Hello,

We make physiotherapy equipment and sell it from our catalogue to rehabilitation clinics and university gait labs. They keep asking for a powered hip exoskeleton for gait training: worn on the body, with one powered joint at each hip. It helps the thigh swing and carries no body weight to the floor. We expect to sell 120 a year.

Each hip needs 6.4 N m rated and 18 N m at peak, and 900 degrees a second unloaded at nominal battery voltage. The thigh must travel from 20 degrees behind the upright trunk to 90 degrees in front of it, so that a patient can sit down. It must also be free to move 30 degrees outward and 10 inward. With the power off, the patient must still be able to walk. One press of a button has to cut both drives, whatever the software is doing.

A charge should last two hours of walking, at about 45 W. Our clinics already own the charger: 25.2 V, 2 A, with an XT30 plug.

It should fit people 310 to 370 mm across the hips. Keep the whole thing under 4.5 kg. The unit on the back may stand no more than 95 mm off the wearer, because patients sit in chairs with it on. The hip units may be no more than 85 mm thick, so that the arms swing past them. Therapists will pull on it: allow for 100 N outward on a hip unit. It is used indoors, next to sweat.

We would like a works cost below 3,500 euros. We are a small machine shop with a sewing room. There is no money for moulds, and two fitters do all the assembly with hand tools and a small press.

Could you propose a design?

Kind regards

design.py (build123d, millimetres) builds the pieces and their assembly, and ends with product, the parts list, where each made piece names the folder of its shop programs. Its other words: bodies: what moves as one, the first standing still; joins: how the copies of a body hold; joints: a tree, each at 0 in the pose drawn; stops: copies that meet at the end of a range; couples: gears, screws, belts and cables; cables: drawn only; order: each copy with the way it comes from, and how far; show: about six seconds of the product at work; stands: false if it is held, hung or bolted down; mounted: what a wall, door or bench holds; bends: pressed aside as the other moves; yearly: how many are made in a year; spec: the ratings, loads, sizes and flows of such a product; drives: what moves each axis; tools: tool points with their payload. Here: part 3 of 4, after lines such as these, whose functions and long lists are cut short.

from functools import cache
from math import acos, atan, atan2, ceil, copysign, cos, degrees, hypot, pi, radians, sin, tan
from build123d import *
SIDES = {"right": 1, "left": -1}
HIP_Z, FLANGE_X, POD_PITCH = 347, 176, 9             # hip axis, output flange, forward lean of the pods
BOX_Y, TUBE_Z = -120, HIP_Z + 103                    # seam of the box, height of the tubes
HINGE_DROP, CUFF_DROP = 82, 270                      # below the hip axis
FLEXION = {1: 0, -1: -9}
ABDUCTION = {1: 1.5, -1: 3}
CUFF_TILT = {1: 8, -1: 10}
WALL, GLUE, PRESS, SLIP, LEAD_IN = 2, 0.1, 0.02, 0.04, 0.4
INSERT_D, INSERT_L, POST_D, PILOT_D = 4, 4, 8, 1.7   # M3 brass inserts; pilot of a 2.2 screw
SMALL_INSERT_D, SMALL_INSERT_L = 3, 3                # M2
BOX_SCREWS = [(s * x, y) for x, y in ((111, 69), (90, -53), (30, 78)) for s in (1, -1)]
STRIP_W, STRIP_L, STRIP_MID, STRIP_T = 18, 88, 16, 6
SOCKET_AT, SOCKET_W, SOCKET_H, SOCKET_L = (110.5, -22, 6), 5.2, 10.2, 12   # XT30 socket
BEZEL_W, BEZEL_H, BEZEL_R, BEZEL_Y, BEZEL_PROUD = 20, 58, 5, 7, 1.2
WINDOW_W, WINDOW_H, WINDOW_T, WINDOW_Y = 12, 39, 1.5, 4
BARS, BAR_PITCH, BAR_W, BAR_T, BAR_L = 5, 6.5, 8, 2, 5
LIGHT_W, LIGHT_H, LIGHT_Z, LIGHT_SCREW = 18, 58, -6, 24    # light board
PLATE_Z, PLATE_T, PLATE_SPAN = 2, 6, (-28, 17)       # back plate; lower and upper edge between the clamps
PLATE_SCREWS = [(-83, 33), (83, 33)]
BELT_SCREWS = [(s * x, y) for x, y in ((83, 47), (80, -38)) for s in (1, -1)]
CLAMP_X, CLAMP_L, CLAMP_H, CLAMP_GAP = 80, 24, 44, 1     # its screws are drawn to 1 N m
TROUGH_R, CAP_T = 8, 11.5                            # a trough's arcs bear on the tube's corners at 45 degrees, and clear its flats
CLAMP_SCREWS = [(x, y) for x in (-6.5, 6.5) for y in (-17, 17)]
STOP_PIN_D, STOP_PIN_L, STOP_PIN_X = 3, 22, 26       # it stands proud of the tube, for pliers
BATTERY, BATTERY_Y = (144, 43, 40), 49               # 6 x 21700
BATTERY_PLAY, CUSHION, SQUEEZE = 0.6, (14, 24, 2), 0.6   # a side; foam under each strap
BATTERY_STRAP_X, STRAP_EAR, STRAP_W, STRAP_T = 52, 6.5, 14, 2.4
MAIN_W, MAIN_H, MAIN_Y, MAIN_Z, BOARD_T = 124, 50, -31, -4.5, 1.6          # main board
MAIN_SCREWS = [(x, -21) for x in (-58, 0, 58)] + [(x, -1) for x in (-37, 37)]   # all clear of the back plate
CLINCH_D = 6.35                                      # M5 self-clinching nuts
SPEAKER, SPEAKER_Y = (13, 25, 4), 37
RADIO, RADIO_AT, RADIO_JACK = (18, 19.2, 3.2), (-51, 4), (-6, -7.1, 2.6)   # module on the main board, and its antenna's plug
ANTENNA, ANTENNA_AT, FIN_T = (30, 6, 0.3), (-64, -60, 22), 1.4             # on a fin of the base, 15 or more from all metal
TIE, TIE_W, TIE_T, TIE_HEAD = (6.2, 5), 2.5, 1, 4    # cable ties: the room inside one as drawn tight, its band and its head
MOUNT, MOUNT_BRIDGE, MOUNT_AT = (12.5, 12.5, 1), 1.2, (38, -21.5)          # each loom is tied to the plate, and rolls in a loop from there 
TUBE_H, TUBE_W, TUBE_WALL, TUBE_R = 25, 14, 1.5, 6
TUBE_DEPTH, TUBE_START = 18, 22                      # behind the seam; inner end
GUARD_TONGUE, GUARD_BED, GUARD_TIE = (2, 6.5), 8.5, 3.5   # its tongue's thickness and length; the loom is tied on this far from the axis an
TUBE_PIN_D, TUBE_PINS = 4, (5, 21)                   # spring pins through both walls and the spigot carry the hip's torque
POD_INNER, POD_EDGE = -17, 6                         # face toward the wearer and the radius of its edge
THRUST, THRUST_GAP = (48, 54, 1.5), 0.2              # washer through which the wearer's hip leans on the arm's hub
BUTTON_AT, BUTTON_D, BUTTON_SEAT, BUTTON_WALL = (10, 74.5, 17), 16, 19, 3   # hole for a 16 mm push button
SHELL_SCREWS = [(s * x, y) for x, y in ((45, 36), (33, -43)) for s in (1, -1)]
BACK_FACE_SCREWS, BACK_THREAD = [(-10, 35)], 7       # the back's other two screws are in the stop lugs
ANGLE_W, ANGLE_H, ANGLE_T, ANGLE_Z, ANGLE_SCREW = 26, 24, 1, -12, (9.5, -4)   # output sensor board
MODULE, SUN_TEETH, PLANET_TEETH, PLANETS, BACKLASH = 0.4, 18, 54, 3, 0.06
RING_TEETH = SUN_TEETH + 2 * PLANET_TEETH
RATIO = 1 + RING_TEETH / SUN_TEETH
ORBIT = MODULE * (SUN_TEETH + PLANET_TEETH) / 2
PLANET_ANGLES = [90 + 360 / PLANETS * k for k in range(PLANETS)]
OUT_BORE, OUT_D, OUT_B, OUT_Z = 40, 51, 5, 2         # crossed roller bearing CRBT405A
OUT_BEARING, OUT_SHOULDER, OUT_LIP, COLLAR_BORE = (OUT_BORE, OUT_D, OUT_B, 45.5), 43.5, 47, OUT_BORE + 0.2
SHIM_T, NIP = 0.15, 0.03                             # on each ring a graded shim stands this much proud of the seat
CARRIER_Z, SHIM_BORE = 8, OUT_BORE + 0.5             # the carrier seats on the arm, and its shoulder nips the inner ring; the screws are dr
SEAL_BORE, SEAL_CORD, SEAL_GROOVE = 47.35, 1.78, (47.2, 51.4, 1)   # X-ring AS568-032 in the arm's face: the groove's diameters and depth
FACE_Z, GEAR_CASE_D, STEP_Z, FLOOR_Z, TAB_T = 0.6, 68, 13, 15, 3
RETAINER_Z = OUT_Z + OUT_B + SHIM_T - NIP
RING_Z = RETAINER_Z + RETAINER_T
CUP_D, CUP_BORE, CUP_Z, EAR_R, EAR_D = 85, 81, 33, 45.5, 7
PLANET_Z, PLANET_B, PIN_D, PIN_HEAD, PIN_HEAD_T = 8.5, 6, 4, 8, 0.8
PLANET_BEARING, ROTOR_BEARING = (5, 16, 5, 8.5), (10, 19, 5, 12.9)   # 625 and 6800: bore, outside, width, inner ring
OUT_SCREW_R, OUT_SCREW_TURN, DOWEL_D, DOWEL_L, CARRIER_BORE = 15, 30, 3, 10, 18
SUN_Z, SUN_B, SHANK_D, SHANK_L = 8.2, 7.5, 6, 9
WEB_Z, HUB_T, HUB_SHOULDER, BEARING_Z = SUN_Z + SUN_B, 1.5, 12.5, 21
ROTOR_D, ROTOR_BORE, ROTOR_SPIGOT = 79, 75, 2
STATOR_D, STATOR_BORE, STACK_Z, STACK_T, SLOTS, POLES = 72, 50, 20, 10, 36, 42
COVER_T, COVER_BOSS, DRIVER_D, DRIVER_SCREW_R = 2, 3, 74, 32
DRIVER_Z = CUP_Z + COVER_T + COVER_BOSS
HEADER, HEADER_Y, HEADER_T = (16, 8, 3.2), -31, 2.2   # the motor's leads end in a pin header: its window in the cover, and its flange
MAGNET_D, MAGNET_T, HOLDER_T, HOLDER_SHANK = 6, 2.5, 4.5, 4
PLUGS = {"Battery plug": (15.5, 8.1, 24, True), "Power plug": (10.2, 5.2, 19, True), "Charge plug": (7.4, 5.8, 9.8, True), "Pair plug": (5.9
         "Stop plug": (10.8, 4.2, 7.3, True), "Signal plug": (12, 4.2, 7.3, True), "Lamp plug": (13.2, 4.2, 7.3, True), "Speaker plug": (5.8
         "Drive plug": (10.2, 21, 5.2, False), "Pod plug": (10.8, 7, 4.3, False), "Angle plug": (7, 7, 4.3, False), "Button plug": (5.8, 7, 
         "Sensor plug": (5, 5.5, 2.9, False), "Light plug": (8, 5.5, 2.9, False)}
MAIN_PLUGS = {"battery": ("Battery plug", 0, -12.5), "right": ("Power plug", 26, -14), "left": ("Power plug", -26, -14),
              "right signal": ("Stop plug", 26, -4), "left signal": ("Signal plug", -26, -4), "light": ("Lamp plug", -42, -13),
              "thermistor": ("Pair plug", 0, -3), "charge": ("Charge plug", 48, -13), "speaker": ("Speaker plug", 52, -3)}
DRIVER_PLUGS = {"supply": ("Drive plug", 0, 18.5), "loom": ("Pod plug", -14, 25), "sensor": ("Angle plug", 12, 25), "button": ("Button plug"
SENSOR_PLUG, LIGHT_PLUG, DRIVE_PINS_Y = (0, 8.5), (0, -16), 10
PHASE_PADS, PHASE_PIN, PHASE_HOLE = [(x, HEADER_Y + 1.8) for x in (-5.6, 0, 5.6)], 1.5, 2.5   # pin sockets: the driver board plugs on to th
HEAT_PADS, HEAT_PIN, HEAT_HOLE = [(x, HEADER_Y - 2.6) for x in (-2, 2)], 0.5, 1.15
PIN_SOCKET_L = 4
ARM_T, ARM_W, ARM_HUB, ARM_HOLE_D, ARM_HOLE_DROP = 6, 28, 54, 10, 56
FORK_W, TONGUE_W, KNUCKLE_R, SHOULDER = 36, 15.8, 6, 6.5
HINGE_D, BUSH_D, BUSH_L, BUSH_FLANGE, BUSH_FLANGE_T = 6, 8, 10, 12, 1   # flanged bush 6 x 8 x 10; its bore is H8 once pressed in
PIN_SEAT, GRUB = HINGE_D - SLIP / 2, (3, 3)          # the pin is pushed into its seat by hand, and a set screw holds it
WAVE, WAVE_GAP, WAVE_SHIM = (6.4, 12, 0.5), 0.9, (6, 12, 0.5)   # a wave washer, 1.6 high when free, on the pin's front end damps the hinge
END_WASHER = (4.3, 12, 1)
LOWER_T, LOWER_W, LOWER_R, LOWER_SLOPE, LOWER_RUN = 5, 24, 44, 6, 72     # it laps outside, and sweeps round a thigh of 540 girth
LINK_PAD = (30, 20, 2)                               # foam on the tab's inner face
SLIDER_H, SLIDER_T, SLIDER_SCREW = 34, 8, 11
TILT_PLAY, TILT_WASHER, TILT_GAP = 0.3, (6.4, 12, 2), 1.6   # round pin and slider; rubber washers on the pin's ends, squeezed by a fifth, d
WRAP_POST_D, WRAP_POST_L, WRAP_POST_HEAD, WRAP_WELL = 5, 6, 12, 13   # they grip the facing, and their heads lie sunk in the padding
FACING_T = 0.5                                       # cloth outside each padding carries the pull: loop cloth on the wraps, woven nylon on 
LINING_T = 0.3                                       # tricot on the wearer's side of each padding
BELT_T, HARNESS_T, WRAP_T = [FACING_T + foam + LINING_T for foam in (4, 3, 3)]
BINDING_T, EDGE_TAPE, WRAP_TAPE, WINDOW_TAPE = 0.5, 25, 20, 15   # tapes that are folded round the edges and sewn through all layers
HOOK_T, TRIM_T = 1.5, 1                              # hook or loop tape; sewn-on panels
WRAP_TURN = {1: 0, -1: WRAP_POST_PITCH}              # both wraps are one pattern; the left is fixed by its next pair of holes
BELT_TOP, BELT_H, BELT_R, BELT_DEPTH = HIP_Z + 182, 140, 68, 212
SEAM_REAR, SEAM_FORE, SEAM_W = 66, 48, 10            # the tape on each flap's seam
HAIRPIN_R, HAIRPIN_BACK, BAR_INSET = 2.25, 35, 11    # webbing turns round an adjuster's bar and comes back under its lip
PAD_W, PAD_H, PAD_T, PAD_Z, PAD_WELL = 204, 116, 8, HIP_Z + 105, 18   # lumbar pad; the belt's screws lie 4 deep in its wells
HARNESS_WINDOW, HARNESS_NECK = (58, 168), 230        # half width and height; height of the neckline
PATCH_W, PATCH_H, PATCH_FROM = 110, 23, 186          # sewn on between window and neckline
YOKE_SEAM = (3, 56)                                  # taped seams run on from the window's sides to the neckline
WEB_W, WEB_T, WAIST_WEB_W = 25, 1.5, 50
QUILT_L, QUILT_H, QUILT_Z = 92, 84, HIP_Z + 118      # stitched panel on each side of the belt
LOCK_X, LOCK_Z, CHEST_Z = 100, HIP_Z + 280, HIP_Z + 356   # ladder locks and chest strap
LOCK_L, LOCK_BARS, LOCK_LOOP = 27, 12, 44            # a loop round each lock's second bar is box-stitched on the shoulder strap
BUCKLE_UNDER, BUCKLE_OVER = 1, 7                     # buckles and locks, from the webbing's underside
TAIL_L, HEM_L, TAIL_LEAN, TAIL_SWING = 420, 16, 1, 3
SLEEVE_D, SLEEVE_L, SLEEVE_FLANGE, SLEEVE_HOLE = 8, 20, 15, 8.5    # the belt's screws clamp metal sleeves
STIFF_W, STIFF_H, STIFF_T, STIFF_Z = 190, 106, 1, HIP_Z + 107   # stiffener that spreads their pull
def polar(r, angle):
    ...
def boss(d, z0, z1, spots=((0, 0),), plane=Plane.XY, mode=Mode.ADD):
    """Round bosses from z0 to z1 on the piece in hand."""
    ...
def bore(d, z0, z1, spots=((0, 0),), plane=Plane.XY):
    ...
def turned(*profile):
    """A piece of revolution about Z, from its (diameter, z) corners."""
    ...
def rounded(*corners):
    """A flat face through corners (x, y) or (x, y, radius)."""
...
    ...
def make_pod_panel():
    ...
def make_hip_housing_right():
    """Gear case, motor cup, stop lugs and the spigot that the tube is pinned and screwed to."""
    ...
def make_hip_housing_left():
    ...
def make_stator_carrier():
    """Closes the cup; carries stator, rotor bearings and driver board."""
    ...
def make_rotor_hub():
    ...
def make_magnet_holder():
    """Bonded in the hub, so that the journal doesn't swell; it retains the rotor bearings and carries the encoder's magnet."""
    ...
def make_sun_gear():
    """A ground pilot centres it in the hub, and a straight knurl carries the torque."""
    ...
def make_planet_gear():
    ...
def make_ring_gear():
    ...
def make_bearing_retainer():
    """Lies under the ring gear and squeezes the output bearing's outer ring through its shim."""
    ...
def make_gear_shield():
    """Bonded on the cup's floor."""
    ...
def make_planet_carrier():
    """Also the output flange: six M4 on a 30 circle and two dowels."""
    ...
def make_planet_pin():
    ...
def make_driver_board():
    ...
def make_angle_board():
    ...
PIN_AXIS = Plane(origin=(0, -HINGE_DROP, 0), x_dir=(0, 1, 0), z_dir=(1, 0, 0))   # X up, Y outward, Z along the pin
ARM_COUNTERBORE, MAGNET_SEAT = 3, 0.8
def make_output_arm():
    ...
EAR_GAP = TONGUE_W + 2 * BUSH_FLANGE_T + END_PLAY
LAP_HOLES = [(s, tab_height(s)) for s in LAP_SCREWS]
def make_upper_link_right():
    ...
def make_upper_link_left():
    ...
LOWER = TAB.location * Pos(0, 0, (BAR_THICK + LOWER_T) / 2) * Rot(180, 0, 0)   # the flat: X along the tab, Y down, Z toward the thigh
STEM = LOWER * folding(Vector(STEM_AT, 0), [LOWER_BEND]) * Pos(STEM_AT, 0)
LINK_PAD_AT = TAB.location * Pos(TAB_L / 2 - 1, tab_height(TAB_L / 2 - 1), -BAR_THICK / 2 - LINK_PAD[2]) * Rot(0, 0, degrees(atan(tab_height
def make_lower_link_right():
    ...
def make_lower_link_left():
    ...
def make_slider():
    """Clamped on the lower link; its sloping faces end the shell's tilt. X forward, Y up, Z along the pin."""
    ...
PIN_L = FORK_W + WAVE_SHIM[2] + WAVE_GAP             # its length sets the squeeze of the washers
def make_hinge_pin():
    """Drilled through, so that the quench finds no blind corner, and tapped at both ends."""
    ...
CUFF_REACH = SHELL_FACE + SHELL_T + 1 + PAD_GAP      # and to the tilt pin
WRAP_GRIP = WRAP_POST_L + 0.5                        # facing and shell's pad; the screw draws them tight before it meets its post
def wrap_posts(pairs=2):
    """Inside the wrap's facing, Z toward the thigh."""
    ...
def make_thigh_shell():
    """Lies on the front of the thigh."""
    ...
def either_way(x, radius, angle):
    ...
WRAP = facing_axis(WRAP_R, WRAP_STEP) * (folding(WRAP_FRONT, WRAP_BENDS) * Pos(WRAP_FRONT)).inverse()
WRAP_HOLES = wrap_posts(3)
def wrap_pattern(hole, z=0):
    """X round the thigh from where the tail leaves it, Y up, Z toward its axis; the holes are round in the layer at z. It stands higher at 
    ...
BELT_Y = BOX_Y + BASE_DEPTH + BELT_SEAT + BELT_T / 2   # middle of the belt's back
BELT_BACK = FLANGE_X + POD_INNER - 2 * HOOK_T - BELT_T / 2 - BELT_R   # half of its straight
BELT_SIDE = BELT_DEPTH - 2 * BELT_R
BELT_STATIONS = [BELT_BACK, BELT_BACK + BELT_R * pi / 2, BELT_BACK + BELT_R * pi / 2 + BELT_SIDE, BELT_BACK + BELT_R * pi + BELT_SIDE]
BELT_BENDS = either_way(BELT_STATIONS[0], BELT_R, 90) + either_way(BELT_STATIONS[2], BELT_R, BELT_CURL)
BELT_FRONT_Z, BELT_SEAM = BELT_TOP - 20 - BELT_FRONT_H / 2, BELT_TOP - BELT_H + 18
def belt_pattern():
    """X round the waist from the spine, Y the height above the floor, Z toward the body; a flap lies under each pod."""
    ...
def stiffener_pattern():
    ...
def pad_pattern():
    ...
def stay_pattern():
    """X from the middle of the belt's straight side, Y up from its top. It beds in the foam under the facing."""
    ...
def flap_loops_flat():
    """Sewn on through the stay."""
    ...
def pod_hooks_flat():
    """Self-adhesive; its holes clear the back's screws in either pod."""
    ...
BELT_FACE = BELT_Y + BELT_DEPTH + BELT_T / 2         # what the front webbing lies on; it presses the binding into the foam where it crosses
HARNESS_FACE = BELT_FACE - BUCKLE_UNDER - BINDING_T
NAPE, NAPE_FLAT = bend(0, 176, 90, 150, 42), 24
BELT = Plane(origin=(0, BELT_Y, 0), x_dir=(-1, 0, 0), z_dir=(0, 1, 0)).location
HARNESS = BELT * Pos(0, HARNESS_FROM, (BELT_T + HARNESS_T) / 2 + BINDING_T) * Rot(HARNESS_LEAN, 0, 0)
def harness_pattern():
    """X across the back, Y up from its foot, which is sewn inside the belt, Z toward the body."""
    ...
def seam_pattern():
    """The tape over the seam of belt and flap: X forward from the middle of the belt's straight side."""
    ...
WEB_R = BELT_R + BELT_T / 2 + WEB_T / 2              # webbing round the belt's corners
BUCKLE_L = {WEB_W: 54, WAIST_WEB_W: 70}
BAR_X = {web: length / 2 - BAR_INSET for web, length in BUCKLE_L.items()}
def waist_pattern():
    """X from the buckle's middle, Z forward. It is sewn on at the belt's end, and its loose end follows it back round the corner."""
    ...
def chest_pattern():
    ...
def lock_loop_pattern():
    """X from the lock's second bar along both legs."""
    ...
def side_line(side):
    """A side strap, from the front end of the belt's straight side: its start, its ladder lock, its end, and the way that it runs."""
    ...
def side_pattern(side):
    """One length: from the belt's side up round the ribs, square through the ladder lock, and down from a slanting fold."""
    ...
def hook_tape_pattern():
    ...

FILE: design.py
def patch(width, length, radius, toward):
    """It starts 3 before the origin, and lies in a bend of the piece that it is sewn to."""
    return Rot(0, 0, toward) * oblong(length, width, 1, length / 2 - 3), [bend(0, 0, toward, radius, degrees(length / radius))]


def padding(t):
    return (FACING_T - t / 2, t / 2 - LINING_T)


def facing(t):
    return (-t / 2, FACING_T - t / 2)


def lining(t):
    return (t / 2 - LINING_T, t / 2)


def outer_layer(t, own):
    return (-t / 2 - own, -t / 2)


QUILT_R, PAD_FROM = BELT_R + (BELT_T + TRIM_T) / 2, BELT_T / 2 + STIFF_T + LINING_T
WEBBING = (-WEB_T / 2, WEB_T / 2)
PATTERNS = {                                         # flat pattern, bends, and the layer that the piece takes
    "thigh_wrap": lambda: (*wrap_pattern(WRAP_WELL), *padding(WRAP_T)),
    "wrap_facing": lambda: (*wrap_pattern(WRAP_POST_D, (FACING_T - WRAP_T) / 2), *facing(WRAP_T)),
    "wrap_lining": lambda: (*wrap_pattern(WRAP_WELL, (WRAP_T - LINING_T) / 2), *lining(WRAP_T)),
    "hook_tape": lambda: (*hook_tape_pattern(), WRAP_T / 2, WRAP_T / 2 + HOOK_T),
    "belt": lambda: (*belt_pattern(), *padding(BELT_T)),
    "belt_facing": lambda: (*belt_pattern(), *facing(BELT_T)),
    "belt_lining": lambda: (*belt_pattern(), *lining(BELT_T)),
    "seam_tape": lambda: (*seam_pattern(), *outer_layer(BELT_T, BINDING_T)),
    "belt_panel": lambda: (oblong(QUILT_L, QUILT_H, 8), either_way(1, QUILT_R, degrees(QUILT_L / 2 / QUILT_R)), -TRIM_T / 2, TRIM_T / 2),
    "belt_stiffener": lambda: (*stiffener_pattern(), BELT_T / 2, BELT_T / 2 + STIFF_T),
    "hip_stay": lambda: (*stay_pattern(), FACING_T - BELT_T / 2, FACING_T - BELT_T / 2 + STIFF_T),
    "flap_loops": lambda: (flap_loops_flat(), [], *outer_layer(BELT_T, HOOK_T)),
    "pod_hooks": lambda: (pod_hooks_flat(), [], -HOOK_T, 0),
    "pad_backing": lambda: (*pad_pattern(), PAD_FROM - LINING_T, PAD_FROM),
    "lumbar_pad": lambda: (*pad_pattern(), PAD_FROM, PAD_FROM + PAD_T),
    "pad_lining": lambda: (*pad_pattern(), PAD_FROM + PAD_T, PAD_FROM + PAD_T + LINING_T),
    "harness": lambda: (*harness_pattern(), *padding(HARNESS_T)),
    "harness_facing": lambda: (*harness_pattern(), *facing(HARNESS_T)),
    "harness_lining": lambda: (*harness_pattern(), *lining(HARNESS_T)),
    "harness_patch": lambda: (*patch(PATCH_W, PATCH_H, NAPE[2], 90), *outer_layer(HARNESS_T, TRIM_T)),
    "yoke_seam": lambda: (*patch(*YOKE_SEAM, NAPE[2], 90), *outer_layer(HARNESS_T, BINDING_T)),
    "lock_loop": lambda: (*lock_loop_pattern(), *WEBBING),
    "side_strap_right": lambda: (*side_pattern(1), *WEBBING),
    "side_strap_left": lambda: (*side_pattern(-1), *WEBBING),
    "strap_hem": lambda: (oblong(HEM_L, WEB_W, 2, -HEM_L / 2), [], 0, WEB_T),
    "chest_strap": lambda: (*chest_pattern(), *WEBBING),
    "waist_strap": lambda: (*waist_pattern(), *WEBBING)}


@cache
def sewn(name):
    flat, bends, z0, z1 = PATTERNS[name]()
    with BuildPart() as p:
        add(rolled(flat, bends, z0, z1) if bends else prism(flat, z0, z1))
    return p.part


def wrap_layer(name, hole):
    flat, bends, z0, z1 = PATTERNS[name]()
    with BuildPart() as p:
        add(rolled(Face(flat.outer_wire()), bends, z0, z1))
        for place in WRAP_HOLES:
            bore(hole, WRAP_T, -WRAP_T, plane=Plane(WRAP.inverse() * place))
    return p.part


@cache
def make_thigh_wrap():
    return wrap_layer("thigh_wrap", WRAP_WELL)


@cache
def make_wrap_facing():
    return wrap_layer("wrap_facing", WRAP_POST_D)


@cache
def make_wrap_lining():
    return wrap_layer("wrap_lining", WRAP_WELL)


@cache
def make_wrap_binding():
    flat, bends = wrap_pattern(WRAP_WELL)
    return binding(flat, flat.outer_wire(), bends, WRAP_T, WRAP_TAPE)


def make_hook_tape():
    return sewn("hook_tape")


def make_belt():
    return sewn("belt")


def make_belt_facing():
    return sewn("belt_facing")


def make_belt_lining():
    return sewn("belt_lining")


@cache
def make_belt_binding():
    flat, bends = belt_pattern()
    return binding(flat, flat.outer_wire(), bends, BELT_T, EDGE_TAPE)


def make_hip_stay():
    return sewn("hip_stay")


def make_flap_loops():
    return sewn("flap_loops")


def make_pod_hooks():
    return sewn("pod_hooks")


def make_seam_tape():
    return sewn("seam_tape")


def make_belt_panel():
    return sewn("belt_panel")


def make_belt_stiffener():
    return sewn("belt_stiffener")


def make_pad_backing():
    return sewn("pad_backing")


def make_lumbar_pad():
    """Closed-cell foam, bonded to backing and lining. It shuts the key holes; the backing is sewn on in its middle only, so that its ends fold back for the key."""
    return sewn("lumbar_pad")


def make_pad_lining():
    return sewn("pad_lining")


def make_harness():
    return sewn("harness")


def make_harness_facing():
    return sewn("harness_facing")


def make_harness_patch():
    return sewn("harness_patch")


def make_harness_lining():
    return sewn("harness_lining")


def make_yoke_seam():
    return sewn("yoke_seam")


@cache
def make_harness_binding():
    flat, bends = harness_pattern()
    return binding(flat, flat.outer_wire(), bends, HARNESS_T, EDGE_TAPE)


@cache
def make_window_binding():
    flat, bends = harness_pattern()
    return binding(flat, flat.inner_wires()[0], bends, HARNESS_T, WINDOW_TAPE)


def make_lock_loop():
    return sewn("lock_loop")


def make_side_strap_right():
    return sewn("side_strap_right")


def make_side_strap_left():
    return sewn("side_strap_left")


def make_strap_hem():
    return sewn("strap_hem")


def make_chest_strap():
    return sewn("chest_strap")


def make_waist_strap():
    return sewn("waist_strap")


# ================================================================ bought parts
def with_socket(body, across, z, deep):
    with BuildPart() as p:
        add(body)
        with BuildSketch(Plane.XY.offset(z)):
            RegularPolygon(across / 2, 6, major_radius=False)
        extrude(amount=-deep, mode=Mode.SUBTRACT)
    return p.part


def shank(d, length):
    return [(0, -length), (0.76 * d, -length), (d, 0.12 * d - length)]


@cache
def cap_screw(d, length):
    """ISO 4762."""
    head, key = {2: (3.8, 1.5), 3: (5.5, 2.5), 4: (7, 3)}[d]
    return with_socket(turned(*shank(d, length), (d, 0), (head, 0), (head, 0.9 * d), (0.9 * head, d), (0, d)), key, d, 0.55 * d)


@cache
def button_screw(d, length):
    """ISO 7380."""
    head, high, key = {3: (5.7, 1.65, 2), 4: (7.6, 2.2, 2.5), 5: (9.5, 2.75, 3)}[d]
    return with_socket(turned(*shank(d, length), (d, 0), (head, 0), (head, 0.15 * high), (0.9 * head, 0.4 * high), (0.68 * head, 0.8 * high), (0.42 * head, high), (0, high)), key, high, 0.6 * high)


@cache
def sunk_screw(d, length):
    """ISO 10642."""
    return with_socket(turned(*shank(d, length), (d, -0.62 * d), (2.24 * d, 0), (0, 0)), {3: 2, 5: 3}[d], 0, 0.4 * d)


@cache
def set_screw(d, length):
    """ISO 4026."""
    return with_socket(turned(*shank(d, length), (d, 0), (0, 0)), d / 2, 0, 0.4 * d)


@cache
def tapping_screw(length):
    """2.2 pan head, for plastics."""
    with BuildPart() as p:
        add(turned((0, -length), (0.4, -length), (2.2, 1.8 - length), (2.2, 0), (4.2, 0), (4.2, 1.05), (2.8, 1.8), (0, 1.8)))
        with Locations(Pos(0, 0, 1.8), Pos(0, 0, 1.8) * Rot(0, 0, 90)):
            Box(2.2, 0.5, 1.8, mode=Mode.SUBTRACT)
    return p.part


@cache
def ring(inside, outside, z0, z1):
    return turned((inside, z0), (outside, z0), (outside, z1), (inside, z1))


def washer(inside, outside, t):
    return ring(inside, outside, 0, t)


@cache
def dowel(d, length):
    return turned((0, 0), (d - 0.6, 0), (d, 0.3), (d, length - 0.3), (d - 0.6, length), (0, length))


@cache
def spring_pin(d, length):
    """ISO 8752, as driven in; free, it is a tenth larger."""
    inside, tip = 0.6 * d, 0.9 * d
    with BuildPart() as p:
        add(turned((inside, 0), (tip, 0), (d, 0.6), (d, length - 0.6), (tip, length), (inside, length)))
        Box(d, 0.3, length, align=(Align.MIN, Align.CENTER, Align.MIN), mode=Mode.SUBTRACT)
    return p.part


@cache
def flanged(inside, outside, length, flange, t):
    """The flange lies on z = 0, the sleeve points to -z."""
    return turned((inside, -length), (outside, -length), (outside, 0), (flange, 0), (flange, t), (inside, t))


@cache
def race(seat, free, width):
    """One ring of a bearing; the edges of its seat are broken."""
    edge = seat + (0.5 if free > seat else -0.5)
    return turned((edge, 0), (free, 0), (free, width), (edge, width), (seat, width - 0.25), (seat, 0.25))


def inner_ring(bearing):
    return race(bearing[0], bearing[3], bearing[2])


def outer_ring(bearing):
    return race(bearing[1], bearing[3] + 0.1, bearing[2])


@cache
def make_output_seal():
    """X-ring, drawn unsqueezed."""
    inside, outside, c = SEAL_BORE, SEAL_BORE + 2 * SEAL_CORD, SEAL_CORD
    return turned((inside, 0), (inside + 0.6 * c, 0), (inside + c, 0.15 * c), (outside - 0.6 * c, 0), (outside, 0), (outside - 0.3 * c, c / 2),
                  (outside, c), (outside - 0.6 * c, c), (inside + c, 0.85 * c), (inside + 0.6 * c, c), (inside, c), (inside + 0.3 * c, c / 2))


@cache
def make_stator():
    """Frameless 72 x 10 stator: 36 wound teeth on a yoke."""
    with BuildPart() as p:
        add(ring(STATOR_BORE, STATOR_BORE + 6, 0, STACK_T))
        with PolarLocations(STATOR_D / 2 - 4.6, SLOTS):
            Box(9, 2, STACK_T, align=(Align.CENTER, Align.CENTER, Align.MIN))
        with Locations((0, 0, -2)):
            with PolarLocations(STATOR_D / 2 - 4.6, SLOTS):
                Box(6, 4.4, STACK_T + 4, align=(Align.CENTER, Align.CENTER, Align.MIN))
    return p.part


@cache
def make_rotor():
    """Back iron with 42 magnets."""
    z0 = WEB_Z + HUB_T - STACK_Z
    with BuildPart() as p:
        add(ring(ROTOR_BORE, ROTOR_D, z0, STACK_T))
        with PolarLocations(ROTOR_BORE / 2, POLES):
            Box(2, 4.4, STACK_T, align=(Align.CENTER, Align.CENTER, Align.MIN))
    return p.part


@cache
def block(w, h, t, r):
    with BuildPart() as p:
        extrude(oblong(w, h, r), t, (0, 0, 1))
    return p.part


@cache
def make_battery():
    """Six 21700 cells and their protection board in a sleeve."""
    with BuildPart() as p:
        add(prism(oblong(BATTERY[1], BATTERY[2], 9, 0, BATTERY[2] / 2), -BATTERY[0] / 2, BATTERY[0] / 2, Plane.YZ))
    return p.part


@cache
def make_radio_module():
    """Its antenna's plug is drawn mated."""
    (w, h, t), (x, y, z) = RADIO, RADIO_JACK
    with BuildPart() as p:
        add(prism(oblong(w, h, 0), 0, 0.8))
        add(prism(oblong(w - 2, h - 2, 0.5), 0, t))
        add(prism(oblong(6, 6, 0, x, y), 0.8, t), mode=Mode.SUBTRACT)
        boss(2.6, 0, z + 0.7, [(x, y)])
    return p.part


@cache
def cable_tie():
    """Drawn tight and cut off; the wires run along Z, and the head stands on +Y."""
    with BuildPart() as p:
        add(prism(oblong(TIE[0] + 2 * TIE_T, TIE[1] + 2 * TIE_T, TIE_T), -TIE_W / 2, TIE_W / 2))
        add(prism(oblong(TIE_HEAD, TIE_HEAD - 1, 0.5, 0, (TIE[1] + TIE_HEAD) / 2), -TIE_HEAD / 2, TIE_HEAD / 2))
        Box(*TIE, TIE_HEAD, mode=Mode.SUBTRACT)
    return p.part


MOUNT_TUNNEL = MOUNT[2] + TIE_T + 0.2


@cache
def make_tie_mount():
    with BuildPart() as p:
        add(block(*MOUNT, 1))
        add(prism(oblong(TIE_W + 4, TIE[0], 0), MOUNT[2], MOUNT_TUNNEL + MOUNT_BRIDGE))
        add(prism(oblong(TIE_W + 0.5, TIE[0], 0), MOUNT[2], MOUNT_TUNNEL), mode=Mode.SUBTRACT)
    return p.part


BUTTON_L = 18


@cache
def push_button():
    return turned((0, -BUTTON_L), (BUTTON_D - 3, -BUTTON_L), (BUTTON_D - 3, -11), (BUTTON_D, -11), (BUTTON_D, 0), (18, 0), (18, 1), (16, 2), (12.5, 2), (12.5, 1.6), (12, 1.6), (12, 2.6), (0, 2.8))


@cache
def make_charge_socket():
    """XT30 with its two contacts; its mouth is at z = 0."""
    with BuildPart() as p:
        extrude(oblong(SOCKET_H, SOCKET_W, 1), SOCKET_L, (0, 0, -1))
        bore(3.6, -6, 0, [(2.5, 0), (-2.5, 0)])
        boss(2, -6, -1, [(2.5, 0), (-2.5, 0)])
    return p.part


@cache
def plug(kind):
    w, length, high, upright = PLUGS[kind]
    with BuildPart() as p:
        extrude(rounded((-w / 2, -length / 2), (w / 2, -length / 2), (w / 2, length / 2 - 0.8), (w / 2 - 0.8, length / 2), (-w / 2, length / 2)), high, (0, 0, 1))
        with Locations((0, 0, 0.6 * high) if upright else (0, 0.15 * length, high)):      # the line between socket and plug
            Box(*((w / 2, length + 1, 0.4) if upright else (w + 1, 0.4, 0.8)), mode=Mode.SUBTRACT)
    return p.part


@cache
def make_motor_plug():
    """Header with three power pins and two signal pins; its flange lies on z = 0."""
    w, h, r = HEADER
    with BuildPart() as p:
        add(prism(oblong(w + 2, h + 2, r, 0, HEADER_Y), 0, HEADER_T))
        add(prism(oblong(w - 2 * GLUE, h - 2 * GLUE, r, 0, HEADER_Y), -COVER_T / 2, 0))
        boss(PHASE_PIN, 0, COVER_BOSS + PIN_SOCKET_L, PHASE_PADS)
        boss(HEAT_PIN, 0, COVER_BOSS + PIN_SOCKET_L - 1, HEAT_PADS)
    return p.part


@cache
def pin_socket(pin, hole):
    """Its flange lies under the board, at z = 0, and leads the pin in."""
    return turned((pin + 0.8, -0.5), (hole + 0.5, -0.5), (hole + 0.5, 0), (hole - GLUE, 0), (hole - GLUE, PIN_SOCKET_L), (pin, PIN_SOCKET_L), (pin, 0))


@cache
def make_wrap_post():
    """Binding post, tapped M4; its head lies on z = 0."""
    return turned((4, 0), (4, -WRAP_POST_L), (WRAP_POST_D, -WRAP_POST_L), (WRAP_POST_D, 0), (WRAP_POST_HEAD, 0), (WRAP_POST_HEAD, 0.4), (WRAP_POST_HEAD - 3, 1.2), (0, 1.2), (0, 0))


def adjuster(width, place):
    """A bar across the origin, and toward +X the lip that pinches the loose end on the standing part, which lies on z = 0."""
    add(place * prism(oblong(12, width, 0, 1), -BUCKLE_UNDER, BUCKLE_OVER), mode=Mode.SUBTRACT)
    add(place * prism(oblong(BAR_INSET, 2 * width, 0, BAR_INSET / 2 + 2), -BUCKLE_UNDER, 2 * WEB_T), mode=Mode.SUBTRACT)
    boss(2 * HAIRPIN_R - WEB_T - GLUE, -width / 2, width / 2, [(0, HAIRPIN_R + WEB_T / 2)], Plane(place * Plane.XZ.location))


LOOP_Z = HARNESS_FACE - BELT_FACE + WEB_T / 2        # the lower leg of a lock's loop


@cache
def make_ladder_lock():
    with BuildPart() as p:
        add(prism(oblong(LOCK_L, WEB_W + 7, 2, BAR_INSET - LOCK_L / 2), -BUCKLE_UNDER, BUCKLE_OVER))
        adjuster(WEB_W + 1, Location())
        add(prism(oblong(9, WEB_W + 1, 0, -LOCK_BARS), -BUCKLE_UNDER, BUCKLE_OVER), mode=Mode.SUBTRACT)
        boss(2 * HAIRPIN_R - WEB_T - GLUE, -WEB_W / 2 - 1, WEB_W / 2 + 1, [(-LOCK_BARS, LOOP_Z + HAIRPIN_R)], Plane.XZ)
    return p.part


@cache
def buckle(web):
    """Side-release buckle with an adjuster at each end. Its two halves are drawn closed, as one."""
    with BuildPart() as p:
        add(prism(oblong(BUCKLE_L[web], web + 7, 4), -BUCKLE_UNDER, BUCKLE_OVER))
        fillet(p.edges().group_by(Axis.Z)[-1], 1.5)
        bore(BAR_X[web], -BUCKLE_UNDER, BUCKLE_OVER, [(0, s * (web / 2 + 8)) for s in (1, -1)])
        for turn in (0, 180):
            adjuster(web + 1, Rot(0, 0, turn) * Pos(BAR_X[web], 0))
    return p.part


# ================================================================ where things stand
FLIP = Rot(180, 0, 0)
BOTH = list(SIDES.values())


def hand(side, place):
    """A place on the right side, or its mirror image."""
    p = Plane(place)
    return place if side > 0 else Plane(origin=(-p.origin.X, p.origin.Y, p.origin.Z), x_dir=(p.x_dir.X, -p.x_dir.Y, -p.x_dir.Z), z_dir=(-p.z_dir.X, p.z_dir.Y, p.z_dir.Z)).location


def pod(side):
    return Plane(origin=(side * FLANGE_X, 0, HIP_Z), x_dir=(0, side, 0), z_dir=(side, 0, 0)).location * Rot(0, 0, -side * POD_PITCH)


def arm(side):
    return pod(side) * Rot(0, 0, side * FLEXION[side])


def leg(side):
    return arm(side) * Pos(0, -HINGE_DROP) * Rot(-ABDUCTION[side], 0, 0) * Pos(0, HINGE_DROP)


def slider(side):
    return leg(side) * Pos(side * (STEM.position.X - LOWER_T / 2 - SLIDER_T), -CUFF_DROP, STEM.position.Z) * Rot(0, 90 - 90 * side, 0)


def cuff(side):
    return slider(side) * Rot(0, 0, CUFF_TILT[side]) * Plane(origin=(-CUFF_REACH, 0, 0), x_dir=(0, 0, 1), z_dir=(0, 1, 0)).location


def wrap(side):
    return cuff(side) * Rot(0, 0, WRAP_TURN[side]) * WRAP


def front(x, y, z):
    """On the wearer's front: Y up, Z forward."""
    return Plane(origin=(x, y, z), x_dir=(-1, 0, 0), z_dir=(0, 1, 0)).location


def flank(side):
    return BELT * folding(Vector(-side * BELT_STATIONS[2], 0), BELT_BENDS)


def belt_side(side, z):
    """At a height in the middle of the belt's straight side."""
    return flank(side) * Pos(-side * (BELT_STATIONS[1] + BELT_SIDE / 2), z)


def side_strap(side):
    return flank(side) * Pos(-side * BELT_STATIONS[2], 0, BELT_R - WEB_R)


def on_side_strap(side, point):
    return side_strap(side) * folding(Vector(point), side_pattern(side)[1]) * Pos(*point)


def ladder_lock(side):
    _, lock, _, toward = side_line(side)
    return on_side_strap(side, lock) * Pos(0, 0, WEB_T / 2) * Rot(0, 0, toward + 180) * FLIP


def hem(side):
    _, lock, end, _ = side_line(side)
    return on_side_strap(side, end) * Pos(0, 0, WEB_T / 2) * Rot(0, 0, degrees(atan2(end[1] - lock[1], end[0] - lock[0])))


def in_pods(spots, z, turn=Location(), frame=pod):
    """The same spots in the right pod and, mirrored, in the left one."""
    return [frame(s) * Pos(s * x, y, z) * turn for s in BOTH for x, y in spots]


def in_box(spots, z, turn=Location()):
    return [BOX * Pos(x, y, z) * turn for x, y in spots]


def sun_turn(side):
    return 180 / SUN_TEETH + RATIO * (side * FLEXION[side] + PLANET_ANGLES[0])


def planets(side):
    """Each planet, turned so that its teeth lie in the ring's gaps."""
    angles = [side * FLEXION[side] + a for a in PLANET_ANGLES]
    return [pod(side) * Pos(*polar(ORBIT, a), PLANET_Z) * Rot(0, 0, a - a * RING_TEETH / PLANET_TEETH) for a in angles]


def hinge(side):
    """The middle of the hinge's pin, Z forward."""
    return arm(side) * hand(side, PIN_AXIS.offset((PIN_L - FORK_W) / 2).location)


def tube_end(side):
    """X up, Z out of the tube's inner end."""
    return Plane(origin=(side * TUBE_START, TUBE_Y, TUBE_Z), x_dir=(0, 0, 1), z_dir=(-side, 0, 0)).location


def along_pin(frame, length=PIN_L):
    return [frame * Rot(90 - 90 * way, 0, 0) * Pos(0, 0, length / 2) for way in (1, -1)]


CENTRE = [(0, 0)]
CLAMP_SPOTS = [(s * CLAMP_X + x, y) for s in BOTH for x, y in CLAMP_SCREWS]
MAIN = BOX * Pos(0, MAIN_Y, MAIN_Z)
LIGHT_BOARD = BOX * LIGHT * Pos(0, WINDOW_Y / 2, LIGHT_Z - BOARD_T)
BUSH_TIE = (TUBE_START - GUARD_TIE, TIE[0] / 2 - GUARD_BED - GUARD_TONGUE[0], TUBE_DEPTH)
PLATE_TIE = (*MOUNT_AT, PLATE_Z + PLATE_T + MOUNT_TUNNEL + TIE[1] / 2)
ON_PIN = Pos(0, 0, (HINGE_D - SLIP) / 2 + GRUB[1])   # a set screw, from the axis of its pin
SPEAKER_AT = BOX * strip_plane(1).location * Pos(0, SPEAKER_Y, -STRIP_T) * FLIP
SOCKET = BOX * Plane.YZ.shift_origin((0, *SOCKET_AT[1:])).offset(SOCKET_AT[0] + 0.5).location
HOLDER_Z = BEARING_Z + 2 * ROTOR_BEARING[2]
DRIVER_TOP = DRIVER_Z + BOARD_T
ROTOR_BEARING_ZS = (BEARING_Z, BEARING_Z + ROTOR_BEARING[2])
WINDOW_Z = BEZEL_PROUD - WINDOW_T - 0.3
STEM_FRONT = Pos(SLIDER_T + LOWER_T, 0, 0) * Rot(0, 90, 0)


def on_main(kind):
    return [MAIN * Pos(x, y, BOARD_T) * plug(kind) for k, x, y in MAIN_PLUGS.values() if k == kind]


def on_drivers(name):
    kind, x, y = DRIVER_PLUGS[name]
    return [pod(s) * Pos(x, y, DRIVER_TOP) * plug(kind) for s in BOTH]


if __name__ == "__main__":
    assembly = Compound(children=[
        BOX * make_box_base(),  # Box base-1
        BOX * make_box_shell(),  # Box shell-1
        BOX * make_box_frame(),  # Box frame-1
        BOX * make_box_panel(),  # Box panel-1
        *[p * ring(3, INSERT_D, -INSERT_L, 0) for p in in_box(BOX_SCREWS, 0, FLIP)],  # Box insert
        *[p * cap_screw(3, 8) for p in in_box(BOX_SCREWS, -2.5, FLIP)],  # Box screw
        BOX * strip_plane(1).location * make_side_strip_right(),  # Side strip right-1
        BOX * strip_plane(-1).location * make_side_strip_left(),  # Side strip left-1
        SPEAKER_AT * block(*SPEAKER, 3),  # Speaker-1
        SOCKET * make_charge_socket(),  # Charge socket-1
        BOX * LIGHT * make_light_bezel(),  # Light bezel-1
        BOX * LIGHT * Pos(0, 0, WINDOW_Z) * make_light_window(),  # Light window-1
        *[BOX * LIGHT * Pos(0, y + BAR_T / 2, BEZEL_PROUD - BAR_L / 2) * Rot(90, 0, 0) * make_light_pipe() for y in BAR_YS],  # Light pipe
        LIGHT_BOARD * make_light_board(),  # Light board-1
        LIGHT_BOARD * Pos(*LIGHT_PLUG) * FLIP * plug("Light plug"),  # Light plug-1
        *[LIGHT_BOARD * Pos(x, y) * FLIP * tapping_screw(6.5) for x, y in LIGHT_SCREWS],  # Light board screw
        BOX * Pos(0, BATTERY_Y, BASE_FLOOR) * make_battery(),  # Battery-1
        *[BOX * Pos(s * BATTERY_STRAP_X, BATTERY_Y, BASE_FLOOR + BATTERY[2]) * block(*CUSHION, 1) for s in BOTH],  # Battery cushion
        *[BOX * Pos(s * BATTERY_STRAP_X, BATTERY_Y) * make_battery_strap() for s in BOTH],  # Battery strap
        *[p * tapping_screw(8) for p in in_box(STRAP_SCREWS, STRAP_Z + STRAP_T)],  # Battery screw
        MAIN * make_main_board(),  # Main board-1
        MAIN * Pos(*RADIO_AT, BOARD_T) * make_radio_module(),  # Radio module-1
        BOX * Pos(*ANTENNA_AT) * Rot(-90, 0, 0) * block(*ANTENNA, 1),  # Antenna-1
        *on_main("Battery plug"),  # Battery plug
        *on_main("Power plug"),  # Power plug
        *on_main("Stop plug"),  # Stop plug
        *on_main("Signal plug"),  # Signal plug
        *on_main("Lamp plug"),  # Lamp plug
        *on_main("Pair plug"),  # Pair plug
        *on_main("Charge plug"),  # Charge plug
        *on_main("Speaker plug"),  # Speaker plug
        *[MAIN * Pos(x, y, BOARD_T) * tapping_screw(6.5) for x, y in MAIN_SCREWS],  # Main board screw
        BOX * Pos(0, 0, PLATE_Z) * make_back_plate(),  # Back plate-1
        *[p * ring(3, INSERT_D, -INSERT_L, 0) for p in in_box(PLATE_SCREWS, PLATE_Z)],  # Plate insert

        *[p * cap_screw(3, 10) for p in in_box(PLATE_SCREWS, PLATE_Z + PLATE_T)],  # Plate screw
        *[p * flanged(5, CLINCH_D, 0.9, 8.7, 2) for p in in_box(BELT_SCREWS, PLATE_Z + PLATE_T)],  # Clinch nut
        *[BOX * Pos(s * CLAMP_X, 0, PLATE_Z + PLATE_T) * Rot(0, 0, 90 - 90 * s) * make_clamp_saddle() for s in BOTH],  # Clamp saddle
        *[BOX * Pos(s * CLAMP_X, 0, TUBE_DEPTH + CAP_T) * FLIP * make_clamp_cap() for s in BOTH],  # Clamp cap
        *[p * cap_screw(4, 25) for p in in_box(CLAMP_SPOTS, PLATE_Z, FLIP)],  # Clamp screw
        make_hip_tube_right(),  # Hip tube right-1
        make_hip_tube_left(),  # Hip tube left-1
        *[tube_end(s) * make_loom_bush() for s in BOTH],  # Loom bush
        *[BOX * hand(s, Pos(*BUSH_TIE) * Plane.YZ.location) * cable_tie() for s in BOTH],  # Bush tie
        *[BOX * hand(s, Pos(*MOUNT_AT, PLATE_Z + PLATE_T)) * make_tie_mount() for s in BOTH],  # Tie mount
        *[BOX * hand(s, Pos(*PLATE_TIE) * Plane.YZ.location) * cable_tie() for s in BOTH],  # Plate tie
        *[BOX * Pos(s * STOP_PIN_X, 0, PLATE_Z + PLATE_T + 0.3) * Rot(0, 0, 90) * spring_pin(STOP_PIN_D, STOP_PIN_L) for s in BOTH],  # Width pin
        *[p * button_screw(4, 10) for p in in_pods(SPIGOT_HOLES, TUBE_X - FLANGE_X - TUBE_W / 2, FLIP)],  # Tube screw
        *[p * spring_pin(TUBE_PIN_D, TUBE_W) for p in in_pods(SPIGOT_PINS, TUBE_X - FLANGE_X - TUBE_W / 2)],  # Tube pin
        pod(1) * make_hip_housing_right(),  # Hip housing right-1
        pod(-1) * make_hip_housing_left(),  # Hip housing left-1
        *[p * outer_ring(OUT_BEARING) for p in in_pods(CENTRE, OUT_Z)],  # Output bearing outer
        *[p * inner_ring(OUT_BEARING) for p in in_pods(CENTRE, OUT_Z)],  # Output bearing inner
        *[p * ring(OUT_LIP, OUT_D - 0.2, 0, SHIM_T) for p in in_pods(CENTRE, OUT_Z + OUT_B)],  # Bearing shim
        *[p * make_bearing_retainer() for p in in_pods(CENTRE, RETAINER_Z)],  # Bearing retainer
        *[p * make_ring_gear() for p in in_pods(CENTRE, RING_Z)],  # Ring gear
        *[p * sunk_screw(3, 12) for p in in_pods(RING_SCREWS, FACE_Z, FLIP)],  # Ring screw
        *[arm(s) * make_planet_carrier() for s in BOTH],  # Planet carrier
        *[p * ring(SHIM_BORE, OUT_SHOULDER, 0, SHIM_T) for p in in_pods(CENTRE, OUT_Z + OUT_B)],  # Carrier shim
        *[p * make_planet_gear() for s in BOTH for p in planets(s)],  # Planet gear
        *[p * outer_ring(PLANET_BEARING) for s in BOTH for p in planets(s)],  # Planet bearing outer
        *[p * inner_ring(PLANET_BEARING) for s in BOTH for p in planets(s)],  # Planet bearing inner
        *[p * Pos(0, 0, PLANET_BEARING[2]) * make_planet_pin() for s in BOTH for p in planets(s)],  # Planet pin
        *[p * make_gear_shield() for p in in_pods(CENTRE, FLOOR_Z)],  # Gear shield
        *[pod(s) * Pos(0, 0, SUN_Z) * Rot(0, 0, sun_turn(s)) * make_sun_gear() for s in BOTH],  # Sun gear
        *[pod(s) * make_rotor_hub() for s in BOTH],  # Rotor hub
        *[p * make_rotor() for p in in_pods(CENTRE, STACK_Z)],  # Rotor
        *[p * make_stator() for p in in_pods(CENTRE, STACK_Z)],  # Stator
        *[pod(s) * make_stator_carrier() for s in BOTH],  # Stator carrier
        *[pod(s) * Pos(0, 0, z) * outer_ring(ROTOR_BEARING) for s in BOTH for z in ROTOR_BEARING_ZS],  # Rotor bearing outer
        *[pod(s) * Pos(0, 0, z) * inner_ring(ROTOR_BEARING) for s in BOTH for z in ROTOR_BEARING_ZS],  # Rotor bearing inner
        *[p * make_magnet_holder() for p in in_pods(CENTRE, HOLDER_Z)],  # Magnet holder
        *[p * dowel(MAGNET_D, MAGNET_T) for p in in_pods(CENTRE, HOLDER_Z + HOLDER_T - MAGNET_T)],  # Rotor magnet
        *[p * cap_screw(3, 8) for p in in_pods(EARS, CUP_Z + COVER_T)],  # Cover screw
        *[p * make_driver_board() for p in in_pods(CENTRE, DRIVER_Z)],  # Driver board
        *on_drivers("supply"),  # Drive plug
        *on_drivers("loom"),  # Pod plug
        *on_drivers("sensor"),  # Angle plug
        *on_drivers("button"),  # Button plug
        *[p * pin_socket(PHASE_PIN, PHASE_HOLE) for p in in_pods(PHASE_PADS, DRIVER_Z)],  # Phase socket
        *[p * pin_socket(HEAT_PIN, HEAT_HOLE) for p in in_pods(HEAT_PADS, DRIVER_Z)],  # Thermistor socket
        *[p * make_motor_plug() for p in in_pods(CENTRE, CUP_Z + COVER_T)],  # Motor plug
        *[p * button_screw(3, 6) for p in in_pods(DRIVER_SCREWS, DRIVER_TOP)],  # Driver screw
        *[pod(s) * hand(s, place) * make_buffer() for s in BOTH for place in BUFFERS],  # Buffer
        *[arm(s) * make_output_arm() for s in BOTH],  # Output arm
        *[p * make_output_seal() for p in in_pods(CENTRE, -SEAL_GROOVE[2])],  # Output seal
        *[p * dowel(DOWEL_D, DOWEL_L) for p in in_pods(DOWELS, -DOWEL_L / 2, frame=arm)],  # Arm dowel
        *[p * button_screw(4, 10) for p in in_pods(OUT_SCREWS, ARM_COUNTERBORE - ARM_T, FLIP, arm)],  # Arm screw
        *[p * dowel(MAGNET_D, MAGNET_T) for p in in_pods(CENTRE, MAGNET_SEAT - ARM_T - MAGNET_T)],  # Arm magnet
        pod(1) * make_pod_shell_right(),  # Pod shell right-1
        pod(-1) * make_pod_shell_left(),  # Pod shell left-1
        *[pod(s) * make_pod_frame() for s in BOTH],  # Pod frame
        *[pod(s) * make_pod_panel() for s in BOTH],  # Pod panel
        *[p * ring(3, INSERT_D, -INSERT_L, 0) for p in in_pods(SHELL_SCREWS, TAB_Z, FLIP)],  # Pod insert
        *[p * cap_screw(3, 8) for p in in_pods(SHELL_SCREWS, STEP_Z, FLIP)],  # Shell screw
        pod(1) * BUTTON.location * push_button(),  # Stop button-1
        pod(-1) * hand(-1, BUTTON.location) * push_button(),  # Push button-1
        *[pod(s) * hand(s, BUTTON.location) * ring(BUTTON_D, BUTTON_SEAT, -BUTTON_WALL - 3, -BUTTON_WALL) for s in BOTH],  # Button ring
        pod(1) * make_pod_back_right(),  # Pod back right-1
        pod(-1) * make_pod_back_left(),  # Pod back left-1
        *[p * make_thrust_washer() for p in in_pods(CENTRE, -ARM_T - THRUST_GAP - THRUST[2])],  # Thrust washer
        *[pod(s) * Pos(s * x, y, z - WALL) * FLIP * cap_screw(3, 8) for s in BOTH for spots, z in ((LUG_SCREWS, -ARM_T), (BACK_FACE_SCREWS, FACE_Z)) for x, y in spots],  # Back screw
        *[p * make_pod_hooks() for p in in_pods(CENTRE, POD_INNER)],  # Pod hooks
        *[p * make_angle_board() for p in in_pods(CENTRE, ANGLE_Z)],  # Angle board
        *[p * plug("Sensor plug") for p in in_pods([SENSOR_PLUG], ANGLE_Z + ANGLE_T)],  # Sensor plug
        *[p * ring(2, SMALL_INSERT_D, -SMALL_INSERT_L, 0) for p in in_pods(ANGLE_SCREWS, ANGLE_Z)],  # Angle board insert
        *[p * cap_screw(2, 4) for p in in_pods(ANGLE_SCREWS, ANGLE_Z + ANGLE_T)],  # Angle board screw
        *[hinge(s) * make_hinge_pin() for s in BOTH],  # Hinge pin
        *[arm(s) * Pos(0, -HINGE_DROP) * FLIP * ON_PIN * set_screw(*GRUB) for s in BOTH],  # Hinge set screw
        *[p * button_screw(4, 8) for s in BOTH for p in along_pin(hinge(s) * Pos(0, 0, END_WASHER[2] / 2), PIN_L + END_WASHER[2])],  # Hinge screw
        *[hinge(s) * Pos(0, 0, FORK_W - PIN_L / 2) * washer(*WAVE_SHIM) for s in BOTH],  # Hinge shim
        *[hinge(s) * Pos(0, 0, PIN_L / 2 - WAVE_GAP) * washer(*WAVE) for s in BOTH],  # Hinge washer
        *[hinge(s) * Pos(0, 0, PIN_L / 2) * washer(*END_WASHER) for s in BOTH],  # Hinge end washer
        leg(1) * make_upper_link_right(),  # Upper link right-1
        leg(-1) * make_upper_link_left(),  # Upper link left-1
        *[leg(s) * PIN_AXIS.location * Rot(90 + 90 * way, 0, 0) * Pos(0, 0, -EAR_GAP / 2) * flanged(HINGE_D, BUSH_D, BUSH_L - BUSH_FLANGE_T, BUSH_FLANGE, BUSH_FLANGE_T) for s in BOTH for way in (1, -1)],  # Hinge bush
        leg(1) * LOWER * make_lower_link_right(),  # Lower link right-1
        leg(-1) * hand(-1, LOWER) * make_lower_link_left(),  # Lower link left-1
        *[leg(s) * hand(s, LOWER * Pos(x, -y, -LOWER_T / 2) * FLIP) * sunk_screw(5, 10) for s in BOTH for x, y in LAP_HOLES],  # Lap screw
        *[leg(s) * hand(s, LINK_PAD_AT) * block(*LINK_PAD, 6) for s in BOTH],  # Link pad
        *[slider(s) * make_slider() for s in BOTH],  # Slider
        *[slider(s) * Pos(0, way * SLIDER_SCREW) * STEM_FRONT * ring(5.3, 10, 0, 1) for s in BOTH for way in (1, -1)],  # Slider washer
        *[slider(s) * Pos(1, way * SLIDER_SCREW) * STEM_FRONT * button_screw(5, 14) for s in BOTH for way in (1, -1)],  # Slider screw
        *[slider(s) * make_hinge_pin() for s in BOTH],  # Tilt pin
        *[slider(s) * Rot(0, 90, 0) * ON_PIN * set_screw(*GRUB) for s in BOTH],  # Tilt set screw
        *[p * button_screw(4, 8) for s in BOTH for p in along_pin(slider(s), PIN_L + 2 * END_WASHER[2])],  # Tilt screw
        *[p * washer(*END_WASHER) for s in BOTH for p in along_pin(slider(s))],  # Tilt end washer
        *[p * washer(*TILT_WASHER) for s in BOTH for p in along_pin(slider(s), PIN_L - 2 * TILT_WASHER[2])],  # Tilt washer
        *[cuff(s) * make_thigh_shell() for s in BOTH],  # Thigh shell
        *[wrap(s) * make_thigh_wrap() for s in BOTH],  # Thigh wrap
        *[wrap(s) * make_wrap_facing() for s in BOTH],  # Wrap facing
        *[wrap(s) * make_wrap_lining() for s in BOTH],  # Wrap lining
        *[wrap(s) * make_wrap_binding() for s in BOTH],  # Wrap binding
        *[cuff(s) * p * make_wrap_post() for s in BOTH for p in wrap_posts()],  # Wrap post
        *[cuff(s) * p * Pos(0, 0, -WRAP_GRIP) * FLIP * button_screw(4, 6) for s in BOTH for p in wrap_posts()],  # Wrap screw
        *[wrap(s) * make_hook_tape() for s in BOTH],  # Hook tape
        BELT * make_belt(),  # Belt-1
        BELT * make_belt_facing(),  # Belt facing-1
        BELT * make_belt_lining(),  # Belt lining-1
        BELT * make_belt_binding(),  # Belt binding-1
        *[belt_side(s, BELT_TOP) * make_hip_stay() for s in BOTH],  # Hip stay
        *[belt_side(s, BELT_TOP) * make_flap_loops() for s in BOTH],  # Flap loops
        *[belt_side(s, BELT_SEAM - SEAM_W / 2) * Rot(0, 0, 90 + 90 * s) * make_seam_tape() for s in BOTH],  # Seam tape
        *[Pos(s * BELT_BACK, BELT_Y + BELT_R, QUILT_Z) * facing_axis(QUILT_R, -90 + s * 53) * make_belt_panel() for s in BOTH],  # Belt panel
        BELT * make_belt_stiffener(),  # Belt stiffener-1
        *[p * flanged(5.3, SLEEVE_D, SLEEVE_L, SLEEVE_FLANGE, 1) for p in in_box(BELT_SCREWS, PLATE_Z - SLEEVE_L, FLIP)],  # Belt sleeve
        *[p * button_screw(5, 30) for p in in_box(BELT_SCREWS, PLATE_Z - SLEEVE_L - 1, FLIP)],  # Belt screw
        BELT * make_pad_backing(),  # Pad backing-1
        BELT * make_lumbar_pad(),  # Lumbar pad-1
        BELT * make_pad_lining(),  # Pad lining-1
        *[front(0, BELT_FACE + WEB_T / 2, BELT_FRONT_Z) * Rot(0, 0, 90 + 90 * s) * make_waist_strap() for s in BOTH],  # Waist strap
        front(0, BELT_FACE, BELT_FRONT_Z) * buckle(WAIST_WEB_W),  # Waist buckle-1
        HARNESS * make_harness(),  # Harness-1
        HARNESS * make_harness_facing(),  # Harness facing-1
        HARNESS * make_harness_lining(),  # Harness lining-1
        HARNESS * folding(Vector(0, PATCH_FROM), [NAPE]) * Pos(0, PATCH_FROM) * make_harness_patch(),  # Harness patch-1
        *[HARNESS * Pos(s * HARNESS_WINDOW[0], NAPE[0].Y) * make_yoke_seam() for s in BOTH],  # Yoke seam
        HARNESS * make_harness_binding(),  # Harness binding-1
        HARNESS * make_window_binding(),  # Window binding-1
        *[front(0, HARNESS_FACE + WEB_T / 2, CHEST_Z) * Rot(0, 0, 90 + 90 * s) * make_chest_strap() for s in BOTH],  # Chest strap
        front(0, HARNESS_FACE, CHEST_Z) * buckle(WEB_W),  # Chest buckle-1
        *[ladder_lock(s) * make_ladder_lock() for s in BOTH],  # Ladder lock
        *[ladder_lock(s) * Pos(-LOCK_BARS, 0, LOOP_Z) * Rot(0, 0, 180) * make_lock_loop() for s in BOTH],  # Lock loop
        side_strap(1) * make_side_strap_right(),  # Side strap right-1
        side_strap(-1) * make_side_strap_left(),  # Side strap left-1
        *[hem(s) * make_strap_hem() for s in BOTH],  # Strap hem
    ])


# ================================================================ product
def xyz(v):
    return [round(c, 3) + 0.0 for c in Vector(v)]


def spot(frame, *point):
    return (frame * Pos(*point)).position


def heading(frame, *way):
    return spot(frame, *way) - frame.position


def copies(name, count, first=1):
    return [f"{name}-{k}" for k in range(first, first + count)]


def of(side, *names):
    """The copies on one side; a name may come with its count a side."""
    word = "right" if side > 0 else "left"
    pairs = [n if isinstance(n, tuple) else (n, 1) for n in names]
    return [c for name, n in pairs for c in ([f"{name} {word}-1"] if f"{name} {word}" in PIECES else copies(name, n, 1 if side > 0 else n + 1))]


def made(material, finish, *names, **more):
    return {n: {"folder": n.lower().replace(" ", "_"), "material": material, "finish": finish, **more} for n in names}


def handed(*names):
    return [f"{n} {word}" for n in names for word in SIDES]


def bought(what, *names, **more):
    return {n: {"bought": what, **more} for n in names}


def thread(male, d, pitch, z0, z1):
    return [{"male": male, "d": d, "pitch": pitch, "from": [0, 0, z0], "to": [0, 0, z1]}]


WHITE, SILVER, CLOTH, TAPE, ALUMINIUM = "#f4f5f6 paint", "#b4b9be paint", "#161616 fabric", "#202020 fabric", "aluminium"
MOTOR = "frameless brushless motor 72 x 10, 36N42P, 24 V, 0.17 N m/A, 0.55 ohm, 0.85 N m rated, 2.4 N m peak, with thermistor"
METAL_BUTTON = {"material": "stainless steel", "finish": "stainless steel", "grams": 9, "threads": thread(True, BUTTON_D, 1, 0, -11)}
PIECES = {
    **made("PA12", WHITE, "Box base", "Box shell", "Box panel", "Pod panel", "Thigh shell", *handed("Pod shell", "Pod back")),
    **made("PA12", SILVER, "Box frame", "Pod frame", "Light bezel", *handed("Side strip")),
    **made("PA12", "light grey plastic", "Battery strap", "Loom bush"),
    **made("acrylic", "#10246e plastic", "Light window"),
    **made("acrylic", "#7fd0ff plastic", "Light pipe"),
    # Output arms, sliders, links and hip tubes are anodised last, with their fits and tapped holes masked
    **made("aluminium 7075-T6", ALUMINIUM, "Output arm", "Planet carrier", "Rotor hub", "Slider", *handed("Upper link")),
    **made("aluminium 6061-T6", ALUMINIUM, "Back plate", "Clamp saddle", "Clamp cap", "Stator carrier", "Magnet holder", *handed("Hip housing", "Lower link", "Hip tube")),
    **made("case-hardening steel 16MnCr5", "steel", "Sun gear", "Planet gear"),
    **made("alloy steel 42CrMo4", "steel", "Ring gear", "Planet pin"),
    **made("spring steel", "steel", "Bearing retainer"),
    **made("aluminium 5052-H32", ALUMINIUM, "Gear shield"),
    **made("acetal (POM)", "white plastic", "Thrust washer"),
    **made("rubber", "black rubber", "Buffer"),
    **made("stainless steel 420", "stainless steel", "Hinge pin", "Tilt pin", folder="hinge_pin"),
    **made("FR4", "green", "Main board", "Light board", "Driver board", "Angle board"),
    **made("foam", CLOTH, "Belt", "Harness", "Thigh wrap", "Lumbar pad"),
    **made("fabric", CLOTH, "Belt facing", "Harness facing", "Wrap facing", "Pad backing", "Belt lining", "Harness lining", "Wrap lining", "Pad lining"),
    **made("PP", "black plastic", "Belt stiffener", "Hip stay", flexible=True),
    **made("fabric", TAPE, "Seam tape", "Yoke seam", "Belt panel", "Harness patch", "Hook tape", "Pod hooks", "Flap loops", "Strap hem", "Lock loop", "Chest strap", "Waist strap", *handed("Side strap")),
    **bought(f"nylon binding tape {EDGE_TAPE} mm, by the metre", "Belt binding", "Harness binding", material="fabric", finish=TAPE),
    **bought(f"nylon binding tape {WRAP_TAPE} mm, by the metre", "Wrap binding", material="fabric", finish=TAPE),
    **bought(f"nylon binding tape {WINDOW_TAPE} mm, by the metre", "Window binding", material="fabric", finish=TAPE),
    **bought("INSERT M3x4", "Box insert", "Plate insert", "Pod insert"),
    **bought("ISO4762 M3x8", "Box screw", "Cover screw", "Shell screw", "Back screw", finish="stainless steel"),   # all of one kind, so that none gets mixed up
    **bought("ISO4762 M3x10", "Plate screw"),
    **bought("ISO4762 M4x25", "Clamp screw"),
    **bought("ISO7380 M3x6", "Driver screw"),
    **bought("ISO7380 M4x8", "Hinge screw", "Tilt screw", finish="stainless steel"),
    **bought("ISO7380 M4x6", "Wrap screw", finish="stainless steel"),
    **bought("ISO7380 M4x10 with thread lock", "Tube screw", "Arm screw"),
    **bought("ISO7380 M5x14", "Slider screw", finish="stainless steel"),
    **bought("ISO7380 M5x30", "Belt screw", finish="stainless steel"),
    **bought("ISO10642 M3x12", "Ring screw"),
    **bought("ISO10642 M5x10", "Lap screw", finish="stainless steel"),
    **bought("ISO7089 M5", "Slider washer", finish="stainless steel"),
    **bought("ISO4026 M3x3", "Hinge set screw", "Tilt set screw", finish="stainless steel"),
    **bought("DIN137 M6", "Hinge washer", finish="stainless steel"),
    **bought("shim ring DIN 988, 6 x 12 x 0.5", "Hinge shim", material="stainless steel", finish="stainless steel"),
    **bought("large washer ISO 7093, 4.3 x 12 x 1", "Hinge end washer", "Tilt end washer", material="stainless steel", finish="stainless steel"),
    **bought("rubber washer 6.4 x 12 x 2, EPDM 40 Shore A", "Tilt washer", material="rubber", finish="black rubber"),
    **bought("TAPPING 2.2x6.5", "Light board screw", "Main board screw"),
    **bought("TAPPING 2.2x8", "Battery screw"),
    **bought("INSERT M2x3", "Angle board insert"),
    **bought("ISO4762 M2x4", "Angle board screw"),
    **bought("CLINCH M5", "Clinch nut"),
    **bought(f"slotted spring pin ISO 8752, {STOP_PIN_D} x {STOP_PIN_L}", "Width pin", material="stainless steel", finish="stainless steel"),
    **bought(f"slotted spring pin ISO 8752, {TUBE_PIN_D} x {TUBE_W}", "Tube pin", material="stainless steel", finish="stainless steel"),
    **bought(f"ISO2338 {DOWEL_D}x{DOWEL_L}", "Arm dowel"),
    **bought("BEARING 625", "Planet bearing outer", "Planet bearing inner"),
    **bought("BEARING 6800", "Rotor bearing outer", "Rotor bearing inner"),
    **bought(f"NdFeB disc magnet {MAGNET_D} x {MAGNET_T}, N35H, diametrally magnetised", "Rotor magnet", "Arm magnet", finish="nickel", grams=0.5),
